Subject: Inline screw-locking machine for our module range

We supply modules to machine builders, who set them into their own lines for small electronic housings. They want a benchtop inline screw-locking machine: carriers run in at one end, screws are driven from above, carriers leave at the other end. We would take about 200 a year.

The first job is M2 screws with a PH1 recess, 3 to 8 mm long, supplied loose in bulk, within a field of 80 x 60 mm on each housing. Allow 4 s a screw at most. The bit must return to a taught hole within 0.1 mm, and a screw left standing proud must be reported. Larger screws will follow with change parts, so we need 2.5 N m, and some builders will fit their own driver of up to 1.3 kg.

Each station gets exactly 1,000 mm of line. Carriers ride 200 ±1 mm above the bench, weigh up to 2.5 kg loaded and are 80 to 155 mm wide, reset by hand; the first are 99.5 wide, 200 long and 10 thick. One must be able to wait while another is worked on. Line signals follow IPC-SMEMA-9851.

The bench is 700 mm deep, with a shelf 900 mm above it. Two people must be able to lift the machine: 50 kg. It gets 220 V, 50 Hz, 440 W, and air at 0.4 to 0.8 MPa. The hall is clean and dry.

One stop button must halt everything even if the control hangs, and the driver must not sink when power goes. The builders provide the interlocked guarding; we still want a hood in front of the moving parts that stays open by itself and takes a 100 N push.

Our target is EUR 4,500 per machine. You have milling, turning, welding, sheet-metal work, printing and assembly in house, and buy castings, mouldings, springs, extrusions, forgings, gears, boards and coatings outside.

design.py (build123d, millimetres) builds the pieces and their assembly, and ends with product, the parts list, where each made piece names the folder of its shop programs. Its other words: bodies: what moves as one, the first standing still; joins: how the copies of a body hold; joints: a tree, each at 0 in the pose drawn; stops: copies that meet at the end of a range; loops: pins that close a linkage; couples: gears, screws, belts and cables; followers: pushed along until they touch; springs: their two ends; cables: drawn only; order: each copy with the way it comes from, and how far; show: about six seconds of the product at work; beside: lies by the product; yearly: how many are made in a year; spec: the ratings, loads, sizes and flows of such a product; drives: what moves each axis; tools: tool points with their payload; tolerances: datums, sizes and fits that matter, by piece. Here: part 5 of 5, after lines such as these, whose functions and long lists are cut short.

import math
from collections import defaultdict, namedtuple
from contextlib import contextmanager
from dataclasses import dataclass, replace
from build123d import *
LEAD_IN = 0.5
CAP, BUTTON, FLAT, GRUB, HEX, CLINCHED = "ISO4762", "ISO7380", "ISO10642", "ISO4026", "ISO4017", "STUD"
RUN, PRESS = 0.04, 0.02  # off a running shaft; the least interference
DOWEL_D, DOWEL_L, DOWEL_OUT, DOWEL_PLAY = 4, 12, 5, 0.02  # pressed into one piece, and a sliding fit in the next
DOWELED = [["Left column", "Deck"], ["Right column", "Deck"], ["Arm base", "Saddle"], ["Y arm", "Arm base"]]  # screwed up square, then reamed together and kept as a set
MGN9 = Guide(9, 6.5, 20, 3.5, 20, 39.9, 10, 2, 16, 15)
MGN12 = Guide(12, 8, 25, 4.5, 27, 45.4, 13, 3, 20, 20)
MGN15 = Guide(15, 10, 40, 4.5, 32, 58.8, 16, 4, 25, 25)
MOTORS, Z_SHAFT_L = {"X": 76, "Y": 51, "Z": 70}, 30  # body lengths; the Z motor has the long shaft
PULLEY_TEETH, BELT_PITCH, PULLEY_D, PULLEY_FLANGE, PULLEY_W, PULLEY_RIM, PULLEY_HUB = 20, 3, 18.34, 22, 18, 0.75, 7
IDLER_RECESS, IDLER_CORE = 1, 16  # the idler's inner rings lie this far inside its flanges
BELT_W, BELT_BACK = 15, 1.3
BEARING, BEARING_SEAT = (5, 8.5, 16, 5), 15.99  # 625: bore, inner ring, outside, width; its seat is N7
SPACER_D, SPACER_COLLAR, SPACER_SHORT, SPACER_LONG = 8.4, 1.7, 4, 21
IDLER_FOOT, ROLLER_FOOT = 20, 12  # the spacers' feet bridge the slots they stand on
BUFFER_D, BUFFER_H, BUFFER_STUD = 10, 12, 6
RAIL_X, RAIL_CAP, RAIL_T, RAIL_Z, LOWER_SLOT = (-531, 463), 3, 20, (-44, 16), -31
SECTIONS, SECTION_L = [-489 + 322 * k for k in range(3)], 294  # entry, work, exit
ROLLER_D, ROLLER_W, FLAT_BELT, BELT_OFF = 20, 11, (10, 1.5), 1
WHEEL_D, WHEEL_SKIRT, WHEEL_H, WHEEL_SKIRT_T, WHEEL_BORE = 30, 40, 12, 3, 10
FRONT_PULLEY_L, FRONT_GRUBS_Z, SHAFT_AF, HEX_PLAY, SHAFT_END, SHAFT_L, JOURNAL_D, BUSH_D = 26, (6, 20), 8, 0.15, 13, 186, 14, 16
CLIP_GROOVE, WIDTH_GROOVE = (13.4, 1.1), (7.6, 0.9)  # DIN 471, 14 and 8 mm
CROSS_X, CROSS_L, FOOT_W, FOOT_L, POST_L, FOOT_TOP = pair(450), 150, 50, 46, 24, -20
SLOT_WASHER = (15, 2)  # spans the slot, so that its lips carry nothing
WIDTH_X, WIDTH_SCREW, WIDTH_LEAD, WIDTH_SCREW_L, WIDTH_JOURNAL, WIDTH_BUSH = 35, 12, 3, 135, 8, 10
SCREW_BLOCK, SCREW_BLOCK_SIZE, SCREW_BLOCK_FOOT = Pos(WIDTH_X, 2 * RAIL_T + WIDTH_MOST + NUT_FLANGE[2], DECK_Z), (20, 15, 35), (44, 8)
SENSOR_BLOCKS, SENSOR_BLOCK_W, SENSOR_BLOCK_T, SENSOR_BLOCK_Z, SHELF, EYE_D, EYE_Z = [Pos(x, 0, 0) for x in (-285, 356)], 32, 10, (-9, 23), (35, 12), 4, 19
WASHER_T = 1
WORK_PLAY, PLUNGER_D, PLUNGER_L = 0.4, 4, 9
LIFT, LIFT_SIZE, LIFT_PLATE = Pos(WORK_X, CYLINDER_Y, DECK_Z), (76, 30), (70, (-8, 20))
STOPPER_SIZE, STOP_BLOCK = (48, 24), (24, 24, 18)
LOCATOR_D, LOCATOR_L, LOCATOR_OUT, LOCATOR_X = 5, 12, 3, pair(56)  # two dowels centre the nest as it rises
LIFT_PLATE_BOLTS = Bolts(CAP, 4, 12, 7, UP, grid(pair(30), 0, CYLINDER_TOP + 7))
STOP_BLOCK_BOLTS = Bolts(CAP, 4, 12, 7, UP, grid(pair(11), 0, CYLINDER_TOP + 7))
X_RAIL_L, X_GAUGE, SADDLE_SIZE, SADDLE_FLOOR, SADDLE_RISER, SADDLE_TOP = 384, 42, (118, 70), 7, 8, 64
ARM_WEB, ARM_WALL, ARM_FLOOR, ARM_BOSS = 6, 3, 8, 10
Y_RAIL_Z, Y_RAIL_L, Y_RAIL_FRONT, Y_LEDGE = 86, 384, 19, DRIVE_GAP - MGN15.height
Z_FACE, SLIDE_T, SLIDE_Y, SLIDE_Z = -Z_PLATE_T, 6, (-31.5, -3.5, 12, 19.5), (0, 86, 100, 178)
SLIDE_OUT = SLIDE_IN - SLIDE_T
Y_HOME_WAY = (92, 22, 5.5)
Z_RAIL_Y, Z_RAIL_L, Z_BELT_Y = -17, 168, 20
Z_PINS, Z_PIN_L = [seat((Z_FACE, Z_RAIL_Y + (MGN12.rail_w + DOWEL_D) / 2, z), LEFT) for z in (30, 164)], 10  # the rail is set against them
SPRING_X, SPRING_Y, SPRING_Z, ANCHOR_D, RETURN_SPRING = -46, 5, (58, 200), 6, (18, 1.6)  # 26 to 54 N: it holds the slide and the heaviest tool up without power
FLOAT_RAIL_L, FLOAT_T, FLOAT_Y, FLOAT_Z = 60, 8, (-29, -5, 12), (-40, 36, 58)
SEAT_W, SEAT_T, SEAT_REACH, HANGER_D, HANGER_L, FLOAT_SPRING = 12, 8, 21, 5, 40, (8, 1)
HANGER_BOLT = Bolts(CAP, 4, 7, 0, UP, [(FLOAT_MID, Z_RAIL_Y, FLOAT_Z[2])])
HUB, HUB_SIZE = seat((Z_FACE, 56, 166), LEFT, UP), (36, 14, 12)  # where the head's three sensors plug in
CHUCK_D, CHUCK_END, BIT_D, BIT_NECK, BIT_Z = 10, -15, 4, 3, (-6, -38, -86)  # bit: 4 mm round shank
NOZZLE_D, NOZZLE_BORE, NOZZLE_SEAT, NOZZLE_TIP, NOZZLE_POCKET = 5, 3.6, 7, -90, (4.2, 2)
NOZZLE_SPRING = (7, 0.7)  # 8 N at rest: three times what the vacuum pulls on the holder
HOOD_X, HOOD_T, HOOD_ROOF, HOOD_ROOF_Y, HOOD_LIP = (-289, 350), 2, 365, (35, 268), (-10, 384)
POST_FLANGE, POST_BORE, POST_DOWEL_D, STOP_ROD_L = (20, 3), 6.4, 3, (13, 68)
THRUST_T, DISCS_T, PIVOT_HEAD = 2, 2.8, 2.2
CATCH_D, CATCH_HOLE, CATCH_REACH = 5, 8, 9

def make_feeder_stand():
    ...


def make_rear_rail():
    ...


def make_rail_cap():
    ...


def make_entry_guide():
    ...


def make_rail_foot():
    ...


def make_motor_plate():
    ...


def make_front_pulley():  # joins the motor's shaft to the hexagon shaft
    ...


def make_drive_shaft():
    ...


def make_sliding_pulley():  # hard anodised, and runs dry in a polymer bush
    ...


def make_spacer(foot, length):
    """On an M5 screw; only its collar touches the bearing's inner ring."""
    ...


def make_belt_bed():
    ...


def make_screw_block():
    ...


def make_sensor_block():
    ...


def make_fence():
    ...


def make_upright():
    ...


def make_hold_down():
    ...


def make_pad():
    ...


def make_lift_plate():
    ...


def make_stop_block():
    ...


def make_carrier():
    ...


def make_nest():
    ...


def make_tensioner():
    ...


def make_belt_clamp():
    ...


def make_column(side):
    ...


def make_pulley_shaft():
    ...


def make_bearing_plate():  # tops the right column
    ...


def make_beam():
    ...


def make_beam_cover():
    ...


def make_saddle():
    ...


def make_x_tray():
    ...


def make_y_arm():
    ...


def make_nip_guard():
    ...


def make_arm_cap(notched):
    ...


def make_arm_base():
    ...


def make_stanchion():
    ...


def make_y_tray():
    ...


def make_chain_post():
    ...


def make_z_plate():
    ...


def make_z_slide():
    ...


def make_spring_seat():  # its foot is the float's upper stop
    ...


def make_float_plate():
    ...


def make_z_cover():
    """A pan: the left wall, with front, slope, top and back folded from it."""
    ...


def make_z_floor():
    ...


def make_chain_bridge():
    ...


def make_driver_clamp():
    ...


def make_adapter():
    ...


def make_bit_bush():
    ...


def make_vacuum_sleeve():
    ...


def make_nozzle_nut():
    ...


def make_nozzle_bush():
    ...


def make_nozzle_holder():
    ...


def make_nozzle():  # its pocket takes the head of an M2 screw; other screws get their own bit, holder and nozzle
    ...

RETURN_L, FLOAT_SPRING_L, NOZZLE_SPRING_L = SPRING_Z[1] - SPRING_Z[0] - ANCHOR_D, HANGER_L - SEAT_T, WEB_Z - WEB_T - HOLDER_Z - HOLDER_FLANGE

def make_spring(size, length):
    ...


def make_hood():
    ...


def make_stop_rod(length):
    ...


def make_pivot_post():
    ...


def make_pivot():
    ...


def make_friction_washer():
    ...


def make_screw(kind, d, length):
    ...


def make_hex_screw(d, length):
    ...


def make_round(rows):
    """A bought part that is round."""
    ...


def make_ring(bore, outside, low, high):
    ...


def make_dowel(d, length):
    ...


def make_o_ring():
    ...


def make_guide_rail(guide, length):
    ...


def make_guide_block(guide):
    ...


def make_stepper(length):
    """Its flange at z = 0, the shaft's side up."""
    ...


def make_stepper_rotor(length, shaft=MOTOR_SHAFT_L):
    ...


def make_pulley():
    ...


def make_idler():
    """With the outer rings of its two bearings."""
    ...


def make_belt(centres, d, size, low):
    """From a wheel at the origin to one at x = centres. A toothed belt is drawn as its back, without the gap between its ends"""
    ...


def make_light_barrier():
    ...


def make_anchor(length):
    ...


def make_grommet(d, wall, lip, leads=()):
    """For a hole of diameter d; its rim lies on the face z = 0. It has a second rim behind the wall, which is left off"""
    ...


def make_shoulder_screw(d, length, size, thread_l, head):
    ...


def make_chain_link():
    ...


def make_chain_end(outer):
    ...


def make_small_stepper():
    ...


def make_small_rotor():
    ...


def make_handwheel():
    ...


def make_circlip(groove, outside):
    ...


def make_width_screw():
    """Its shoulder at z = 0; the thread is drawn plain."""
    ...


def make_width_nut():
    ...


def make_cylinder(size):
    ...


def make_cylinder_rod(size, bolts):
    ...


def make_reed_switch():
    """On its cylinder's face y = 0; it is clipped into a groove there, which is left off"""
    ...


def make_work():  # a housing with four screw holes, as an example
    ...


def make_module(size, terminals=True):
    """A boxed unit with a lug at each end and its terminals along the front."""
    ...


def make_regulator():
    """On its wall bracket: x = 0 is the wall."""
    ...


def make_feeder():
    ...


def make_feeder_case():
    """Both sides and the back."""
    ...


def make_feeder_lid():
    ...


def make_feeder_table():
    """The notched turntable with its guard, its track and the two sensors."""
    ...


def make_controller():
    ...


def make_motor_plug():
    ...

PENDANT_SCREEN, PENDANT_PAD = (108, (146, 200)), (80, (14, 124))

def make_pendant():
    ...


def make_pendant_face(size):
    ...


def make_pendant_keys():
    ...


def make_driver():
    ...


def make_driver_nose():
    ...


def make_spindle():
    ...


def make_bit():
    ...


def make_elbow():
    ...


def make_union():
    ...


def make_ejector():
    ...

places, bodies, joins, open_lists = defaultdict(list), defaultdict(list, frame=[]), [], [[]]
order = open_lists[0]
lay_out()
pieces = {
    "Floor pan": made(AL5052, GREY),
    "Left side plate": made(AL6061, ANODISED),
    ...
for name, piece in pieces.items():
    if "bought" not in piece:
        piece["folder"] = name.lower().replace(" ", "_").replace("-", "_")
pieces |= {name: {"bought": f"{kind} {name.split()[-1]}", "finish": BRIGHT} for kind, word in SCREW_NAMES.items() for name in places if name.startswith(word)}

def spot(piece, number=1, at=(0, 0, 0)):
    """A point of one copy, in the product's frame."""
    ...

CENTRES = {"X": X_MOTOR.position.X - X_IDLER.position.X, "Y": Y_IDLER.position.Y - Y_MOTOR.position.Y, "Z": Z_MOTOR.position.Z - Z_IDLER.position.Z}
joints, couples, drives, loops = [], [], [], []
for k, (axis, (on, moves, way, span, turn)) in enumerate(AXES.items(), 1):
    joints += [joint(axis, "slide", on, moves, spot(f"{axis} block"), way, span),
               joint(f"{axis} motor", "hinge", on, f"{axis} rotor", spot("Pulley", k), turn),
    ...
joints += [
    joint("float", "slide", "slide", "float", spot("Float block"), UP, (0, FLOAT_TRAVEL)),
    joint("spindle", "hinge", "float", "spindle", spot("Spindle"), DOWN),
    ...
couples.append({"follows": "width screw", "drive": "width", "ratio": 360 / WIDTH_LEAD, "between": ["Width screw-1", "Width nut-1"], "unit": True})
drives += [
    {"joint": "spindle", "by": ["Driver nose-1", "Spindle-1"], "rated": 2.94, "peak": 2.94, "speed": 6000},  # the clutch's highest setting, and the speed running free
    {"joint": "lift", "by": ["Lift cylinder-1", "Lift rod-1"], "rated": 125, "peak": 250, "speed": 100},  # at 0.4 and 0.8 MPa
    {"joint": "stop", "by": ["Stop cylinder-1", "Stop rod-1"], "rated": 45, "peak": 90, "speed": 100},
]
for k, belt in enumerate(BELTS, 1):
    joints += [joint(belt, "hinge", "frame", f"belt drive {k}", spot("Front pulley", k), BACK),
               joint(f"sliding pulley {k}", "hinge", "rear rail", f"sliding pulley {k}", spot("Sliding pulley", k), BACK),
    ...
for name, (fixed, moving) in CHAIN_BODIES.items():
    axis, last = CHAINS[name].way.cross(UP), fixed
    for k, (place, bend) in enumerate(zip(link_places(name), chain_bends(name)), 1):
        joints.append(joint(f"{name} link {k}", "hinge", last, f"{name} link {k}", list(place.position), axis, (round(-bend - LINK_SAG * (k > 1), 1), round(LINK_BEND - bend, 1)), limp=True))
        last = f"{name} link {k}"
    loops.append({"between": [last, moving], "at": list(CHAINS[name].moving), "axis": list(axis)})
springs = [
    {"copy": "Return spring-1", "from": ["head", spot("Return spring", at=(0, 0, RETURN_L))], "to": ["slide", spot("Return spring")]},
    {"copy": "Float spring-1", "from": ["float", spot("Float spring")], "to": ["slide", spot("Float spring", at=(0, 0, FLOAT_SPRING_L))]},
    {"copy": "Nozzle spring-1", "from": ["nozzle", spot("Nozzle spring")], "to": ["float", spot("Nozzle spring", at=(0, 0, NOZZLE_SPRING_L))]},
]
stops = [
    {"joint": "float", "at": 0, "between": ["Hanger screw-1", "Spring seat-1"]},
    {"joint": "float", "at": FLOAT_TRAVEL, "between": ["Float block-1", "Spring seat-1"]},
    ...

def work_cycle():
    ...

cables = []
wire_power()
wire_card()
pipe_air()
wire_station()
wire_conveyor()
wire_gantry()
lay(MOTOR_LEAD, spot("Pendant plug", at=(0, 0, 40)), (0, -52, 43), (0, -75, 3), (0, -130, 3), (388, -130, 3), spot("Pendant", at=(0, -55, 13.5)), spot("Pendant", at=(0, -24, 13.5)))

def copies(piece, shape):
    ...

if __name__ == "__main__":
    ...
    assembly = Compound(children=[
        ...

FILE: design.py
        *copies("Roller spacer", make_spacer(ROLLER_FOOT, SPACER_SHORT)),  # Roller spacer
        *copies("Belt bed", make_belt_bed()),  # Belt bed
        *copies("Rail cap", make_rail_cap()),  # Rail cap
        *copies("Entry guide", make_entry_guide()),  # Entry guide
        *copies("Motor plate", make_motor_plate()),  # Motor plate
        *copies("Belt motor", make_small_stepper()),  # Belt motor
        *copies("Belt motor rotor", make_small_rotor()),  # Belt motor rotor
        *copies("Handwheel", make_handwheel()),  # Handwheel
        *copies("Handwheel skirt", make_ring(12, WHEEL_SKIRT, 0, WHEEL_SKIRT_T)),  # Handwheel skirt
        *copies("Front pulley", make_front_pulley()),  # Front pulley
        *copies("Drive shaft", make_drive_shaft()),  # Drive shaft
        *copies("Flat belt", make_belt(SECTION_L, ROLLER_D, FLAT_BELT, BELT_OFF + 0.5)),  # Flat belt
        *copies("Cross rail", make_guide_rail(MGN12, CROSS_L)),  # Cross rail
        *copies("Cross block", make_guide_block(MGN12)),  # Cross block
        *copies("Rail foot", make_rail_foot()),  # Rail foot
        *copies("Lift cylinder", make_cylinder(LIFT_SIZE)),  # Lift cylinder
        *copies("Lift rod", make_cylinder_rod(LIFT_SIZE, LIFT_PLATE_BOLTS)),  # Lift rod
        *copies("Lift switch", make_reed_switch()),  # Lift switch
        *copies("Lift plate", make_lift_plate()),  # Lift plate
        *copies("Stop cylinder", make_cylinder(STOPPER_SIZE)),  # Stop cylinder
        *copies("Stop rod", make_cylinder_rod(STOPPER_SIZE, STOP_BLOCK_BOLTS)),  # Stop rod
        *copies("Stop switch", make_reed_switch()),  # Stop switch
        *copies("Stop block", make_stop_block()),  # Stop block
        *copies("Locating dowel", make_dowel(LOCATOR_D, LOCATOR_L)),  # Locating dowel
        *copies("Rear rail", make_rear_rail()),  # Rear rail
        *copies("Pulley bush", make_round([(JOURNAL_D, -BELT_OFF), (ROLLER_D - 1, -BELT_OFF), (ROLLER_D - 1, 0), (BUSH_D + 2 * PRESS, 0), (BUSH_D + 2 * PRESS, RAIL_T, LEAD_IN), (JOURNAL_D, RAIL_T)])),  # Pulley bush
        *copies("Sliding pulley", make_sliding_pulley()),  # Sliding pulley
        *copies("Circlip", make_circlip(CLIP_GROOVE, 17.6)),  # Circlip
        *copies("Width nut", make_width_nut()),  # Width nut
        *copies("Width screw", make_width_screw()),  # Width screw
        *copies("Slot washer", make_ring(5.3, SLOT_WASHER[0], 0, SLOT_WASHER[1])),  # Slot washer
        *copies("Screw block", make_screw_block()),  # Screw block
        *copies("Screw bush", make_ring(WIDTH_JOURNAL, WIDTH_BUSH + 2 * PRESS, 0, SCREW_BLOCK_SIZE[1])),  # Screw bush
        *copies("Small circlip", make_circlip(WIDTH_GROOVE, 10.6)),  # Small circlip
        *copies("Sensor block", make_sensor_block()),  # Sensor block
        *copies("Carrier sensor", make_round([(0, -SHELF[0] + 1), (EYE_D, -SHELF[0] + 1), (EYE_D, 0), (7, 0), (7, 2.4), (0, 2.4)])),  # Carrier sensor
        *copies("Fence", make_fence()),  # Fence
        *copies("Carrier", make_carrier()),  # Carrier
        *copies("Nest", make_nest()),  # Nest
        *copies("Spring plunger", make_round([(0, 0.1), (1, 0.1), (2.5, WORK_PLAY), (PLUNGER_D, WORK_PLAY), (PLUNGER_D, WORK_PLAY + PLUNGER_L), (0, WORK_PLAY + PLUNGER_L)])),  # Spring plunger
        *copies("Work", make_work()),  # Work
        *copies("Upright", make_upright()),  # Upright
        *copies("Washer M5", make_ring(5.3, 10, 0, WASHER_T)),  # Washer M5
        *copies("Hold-down plate", make_hold_down()),  # Hold-down plate
        *copies("Pad", make_pad()),  # Pad
        *copies("Feeder stand", make_feeder_stand()),  # Feeder stand
        *copies("Feeder", make_feeder()),  # Feeder
        *copies("Feeder lid", make_feeder_lid()),  # Feeder lid
        *copies("Feeder table", make_feeder_table()),  # Feeder table
        *copies("Feeder case", make_feeder_case()),  # Feeder case
        *copies("Driver controller", make_controller()),  # Driver controller
        *copies("Controller dial", make_ring(16, 32, 0, 1)),  # Controller dial
        *copies("Controller knob", make_round([(0, 0), (16, 0), (14, 14, 1), (0, 14)])),  # Controller knob
        *copies("Regulator", make_regulator()),  # Regulator
        *copies("Left column", make_column(-1)),  # Left column
        *copies("Right column", make_column(1)),  # Right column
        *copies("Motor plug", make_motor_plug()),  # Motor plug
        *copies("Beam", make_beam()),  # Beam
        *copies("X rail", make_guide_rail(MGN12, X_RAIL_L)),  # X rail
        *copies("X block", make_guide_block(MGN12)),  # X block
        *copies("Buffer", make_round([(0, -BUFFER_STUD), (4, -BUFFER_STUD, 0.4), (4, 0), (BUFFER_D, 0), (BUFFER_D, BUFFER_H, 1), (0, BUFFER_H)])),  # Buffer
        *copies("Light barrier", make_light_barrier()),  # Light barrier
        *copies("X motor", make_stepper(MOTORS["X"])),  # X motor
        *copies("X rotor", make_stepper_rotor(MOTORS["X"])),  # X rotor
        *copies("Pulley shaft", make_pulley_shaft()),  # Pulley shaft
        *copies("Pulley", make_pulley()),  # Pulley
        *copies("Long spacer", make_spacer(IDLER_FOOT, SPACER_LONG)),  # Long spacer
        *copies("Idler", make_idler()),  # Idler
        *copies("Idler core", make_ring(*BEARING[:2], IDLER_RECESS, IDLER_RECESS + IDLER_CORE)),  # Idler core
        *copies("Tensioner", make_tensioner()),  # Tensioner
        *copies("Saddle", make_saddle()),  # Saddle
        *copies("Belt clamp", make_belt_clamp()),  # Belt clamp
        *copies("X belt", make_belt(CENTRES["X"], PULLEY_D, (BELT_W, BELT_BACK), (PULLEY_W - BELT_W) / 2)),  # X belt
        *copies("Bearing plate", make_bearing_plate()),  # Bearing plate
        *copies("Beam cover", make_beam_cover()),  # Beam cover
        *copies("X chain tray", make_x_tray()),  # X chain tray
        *copies("Arm base", make_arm_base()),  # Arm base
        *copies("Stanchion", make_stanchion()),  # Stanchion
        *copies("Chain post", make_chain_post()),  # Chain post
        *copies("Chain socket end", make_chain_end(True)),  # Chain socket end
        *copies("Y chain tray", make_y_tray()),  # Y chain tray
        *copies("Y arm", make_y_arm()),  # Y arm
        *copies("Lead grommet", make_grommet(Y_HOME_WAY[2], ARM_WEB, 1)),  # Lead grommet
        *copies("Y rail", make_guide_rail(MGN15, Y_RAIL_L)),  # Y rail
        *copies("Y block", make_guide_block(MGN15)),  # Y block
        *copies("Y motor", make_stepper(MOTORS["Y"])),  # Y motor
        *copies("Y rotor", make_stepper_rotor(MOTORS["Y"])),  # Y rotor
        *copies("Short spacer", make_spacer(IDLER_FOOT, SPACER_SHORT)),  # Short spacer
        *copies("Nip guard", make_nip_guard()),  # Nip guard
        *copies("Front arm cap", make_arm_cap(False)),  # Front arm cap
        *copies("Rear arm cap", make_arm_cap(True)),  # Rear arm cap
        *copies("Z plate", make_z_plate()),  # Z plate
        *copies("Rail pin", make_dowel(DOWEL_D, Z_PIN_L)),  # Rail pin
        *copies("Y belt", make_belt(CENTRES["Y"], PULLEY_D, (BELT_W, BELT_BACK), (PULLEY_W - BELT_W) / 2)),  # Y belt
        *copies("Z motor", make_stepper(MOTORS["Z"])),  # Z motor
        *copies("Z rotor", make_stepper_rotor(MOTORS["Z"], Z_SHAFT_L)),  # Z rotor
        *copies("Z rail", make_guide_rail(MGN12, Z_RAIL_L)),  # Z rail
        *copies("Z block", make_guide_block(MGN12)),  # Z block
        *copies("Z slide", make_z_slide()),  # Z slide
        *copies("Float rail", make_guide_rail(MGN9, FLOAT_RAIL_L)),  # Float rail
        *copies("Float block", make_guide_block(MGN9)),  # Float block
        *copies("Spring seat", make_spring_seat()),  # Spring seat
        *copies("Z belt", make_belt(CENTRES["Z"], PULLEY_D, (BELT_W, BELT_BACK), (PULLEY_W - BELT_W) / 2)),  # Z belt
        *copies("Long anchor", make_anchor(Z_FACE - SPRING_X + ANCHOR_D)),  # Long anchor
        *copies("Short anchor", make_anchor(SLIDE_OUT - SPRING_X + ANCHOR_D)),  # Short anchor
        *copies("Return spring", make_spring(RETURN_SPRING, RETURN_L)),  # Return spring
        *copies("Float plate", make_float_plate()),  # Float plate
        *copies("Driver clamp", make_driver_clamp()),  # Driver clamp
        *copies("Float spring", make_spring(FLOAT_SPRING, FLOAT_SPRING_L)),  # Float spring
        *copies("Hanger screw", make_shoulder_screw(HANGER_D, HANGER_L, HANGER_BOLT.size, HANGER_BOLT.length, 9)),  # Hanger screw
        *copies("Chain bridge", make_chain_bridge()),  # Chain bridge
        *copies("Ejector", make_ejector()),  # Ejector
        *copies("Tube union", make_union()),  # Tube union
        *copies("Sensor hub", make_module(HUB_SIZE, False)),  # Sensor hub
        *copies("Z floor", make_z_floor()),  # Z floor
        *copies("Z cover", make_z_cover()),  # Z cover
        *copies("Driver", make_driver()),  # Driver
        *copies("Driver nose", make_driver_nose()),  # Driver nose
        *copies("Spindle", make_spindle()),  # Spindle
        *copies("Adapter", make_adapter()),  # Adapter
        *copies("Bit bush", make_bit_bush()),  # Bit bush
        *copies("Bit seal", make_o_ring()),  # Bit seal
        *copies("Vacuum sleeve", make_vacuum_sleeve()),  # Vacuum sleeve
        *copies("Elbow", make_elbow()),  # Elbow
        *copies("Bit", make_bit()),  # Bit
        *copies("Nozzle spring", make_spring(NOZZLE_SPRING, NOZZLE_SPRING_L)),  # Nozzle spring
        *copies("Nozzle nut", make_nozzle_nut()),  # Nozzle nut
        *copies("Nozzle bush", make_nozzle_bush()),  # Nozzle bush
        *copies("Nozzle holder", make_nozzle_holder()),  # Nozzle holder
        *copies("Nozzle", make_nozzle()),  # Nozzle
        *copies("Chain pin end", make_chain_end(False)),  # Chain pin end
        *copies("Chain link", make_chain_link()),  # Chain link
        *copies("Left stop rod", make_stop_rod(STOP_ROD_L[0])),  # Left stop rod
        *copies("Right stop rod", make_stop_rod(STOP_ROD_L[1])),  # Right stop rod
        *copies("Post dowel", make_dowel(POST_DOWEL_D, 10)),  # Post dowel
        *copies("Pivot post", make_pivot_post()),  # Pivot post
        *copies("Hood", make_hood()),  # Hood
        *copies("Hood catch", make_round([(0, -HOOD_T), (CATCH_HOLE + 2 * PRESS, -HOOD_T), (CATCH_HOLE + 2 * PRESS, 0), (11, 0), (11, CATCH_REACH), (14, CATCH_REACH), (14, CATCH_REACH + 10, LEAD_IN), (0, CATCH_REACH + 10)])),  # Hood catch
        *copies("Friction washer", make_friction_washer()),  # Friction washer
        *copies("Pivot", make_pivot()),  # Pivot
        *copies("Disc springs", make_ring(10.2, 20, 0, DISCS_T)),  # Disc springs
        *copies("Washer M10", make_ring(10.5, 20, 0, THRUST_T)),  # Washer M10
        *copies("Pendant", make_pendant()),  # Pendant
        *copies("Pendant display", make_pendant_face(PENDANT_SCREEN)),  # Pendant display
        *copies("Pendant keypad", make_pendant_keys()),  # Pendant keypad
        *copies("Button screw M3x6", make_screw(BUTTON, 3, 6)),  # Button screw M3x6
        *copies("Button screw M3x8", make_screw(BUTTON, 3, 8)),  # Button screw M3x8
        *copies("Button screw M4x6", make_screw(BUTTON, 4, 6)),  # Button screw M4x6
        *copies("Button screw M4x8", make_screw(BUTTON, 4, 8)),  # Button screw M4x8
        *copies("Button screw M4x10", make_screw(BUTTON, 4, 10)),  # Button screw M4x10
        *copies("Button screw M4x16", make_screw(BUTTON, 4, 16)),  # Button screw M4x16
        *copies("Button screw M5x30", make_screw(BUTTON, 5, 30)),  # Button screw M5x30
        *copies("Button screw M6x20", make_screw(BUTTON, 6, 20)),  # Button screw M6x20
        *copies("Cap screw M3x6", make_screw(CAP, 3, 6)),  # Cap screw M3x6
        *copies("Cap screw M3x8", make_screw(CAP, 3, 8)),  # Cap screw M3x8
        *copies("Cap screw M3x10", make_screw(CAP, 3, 10)),  # Cap screw M3x10
        *copies("Cap screw M3x12", make_screw(CAP, 3, 12)),  # Cap screw M3x12
        *copies("Cap screw M3x14", make_screw(CAP, 3, 14)),  # Cap screw M3x14
        *copies("Cap screw M3x20", make_screw(CAP, 3, 20)),  # Cap screw M3x20
        *copies("Cap screw M3x22", make_screw(CAP, 3, 22)),  # Cap screw M3x22
        *copies("Cap screw M3x35", make_screw(CAP, 3, 35)),  # Cap screw M3x35
        *copies("Cap screw M4x8", make_screw(CAP, 4, 8)),  # Cap screw M4x8
        *copies("Cap screw M4x10", make_screw(CAP, 4, 10)),  # Cap screw M4x10
        *copies("Cap screw M4x12", make_screw(CAP, 4, 12)),  # Cap screw M4x12
        *copies("Cap screw M4x14", make_screw(CAP, 4, 14)),  # Cap screw M4x14
        *copies("Cap screw M4x16", make_screw(CAP, 4, 16)),  # Cap screw M4x16
        *copies("Cap screw M4x18", make_screw(CAP, 4, 18)),  # Cap screw M4x18
        *copies("Cap screw M4x20", make_screw(CAP, 4, 20)),  # Cap screw M4x20
        *copies("Cap screw M4x45", make_screw(CAP, 4, 45)),  # Cap screw M4x45
        *copies("Cap screw M5x16", make_screw(CAP, 5, 16)),  # Cap screw M5x16
        *copies("Cap screw M5x18", make_screw(CAP, 5, 18)),  # Cap screw M5x18
        *copies("Cap screw M5x25", make_screw(CAP, 5, 25)),  # Cap screw M5x25
        *copies("Cap screw M5x30", make_screw(CAP, 5, 30)),  # Cap screw M5x30
        *copies("Cap screw M5x35", make_screw(CAP, 5, 35)),  # Cap screw M5x35
        *copies("Cap screw M5x60", make_screw(CAP, 5, 60)),  # Cap screw M5x60
        *copies("Cap screw M6x20", make_screw(CAP, 6, 20)),  # Cap screw M6x20
        *copies("Cap screw M6x75", make_screw(CAP, 6, 75)),  # Cap screw M6x75
        *copies("Cap screw M6x80", make_screw(CAP, 6, 80)),  # Cap screw M6x80
        *copies("Flat screw M3x8", make_screw(FLAT, 3, 8)),  # Flat screw M3x8
        *copies("Flat screw M3x10", make_screw(FLAT, 3, 10)),  # Flat screw M3x10
        *copies("Flat screw M4x14", make_screw(FLAT, 4, 14)),  # Flat screw M4x14
        *copies("Flat screw M4x18", make_screw(FLAT, 4, 18)),  # Flat screw M4x18
        *copies("Flat screw M4x20", make_screw(FLAT, 4, 20)),  # Flat screw M4x20
        *copies("Flat screw M5x20", make_screw(FLAT, 5, 20)),  # Flat screw M5x20
        *copies("Hex screw M4x8", make_hex_screw(4, 8)),  # Hex screw M4x8
        *copies("Set screw M3x5", make_screw(GRUB, 3, 5)),  # Set screw M3x5
        *copies("Set screw M4x4", make_screw(GRUB, 4, 4)),  # Set screw M4x4
    ])

product = {
    "name": "Benchtop inline screw-locking robot",
    "yearly": 200,
    "pieces": pieces,
    "bodies": bodies,
    "joins": joins,
    "joints": joints,
    "couples": couples,
    "loops": loops,
    "followers": [{"joint": "nest", "between": ["Nest-1", "Lift plate-1"], "toward": -1}],
    "stops": stops,
    "springs": springs,
    "drives": drives,
    "tools": [{"on": "Bit-1", "at": spot("Bit", at=(0, 0, BIT_Z[2])), "payload_kg": 0.75}],
    "cables": cables,
    "order": order,
    "show": work_cycle(),
    "tolerances": {"together": DOWELED},
    "beside": ["Pendant-1", "Pendant display-1", "Pendant keypad-1"],
    "spec": {"grams": 45000, "volts": 220, "watts": 440,  # both power supplies
             "flows": [{"of": "air", "bar": 0.7, "in": spot("Nozzle", at=(0, 0, NOZZLE_TIP + 3)), "out": spot("Elbow")}]},  # the suction is 0.7 bar under the room's pressure
}
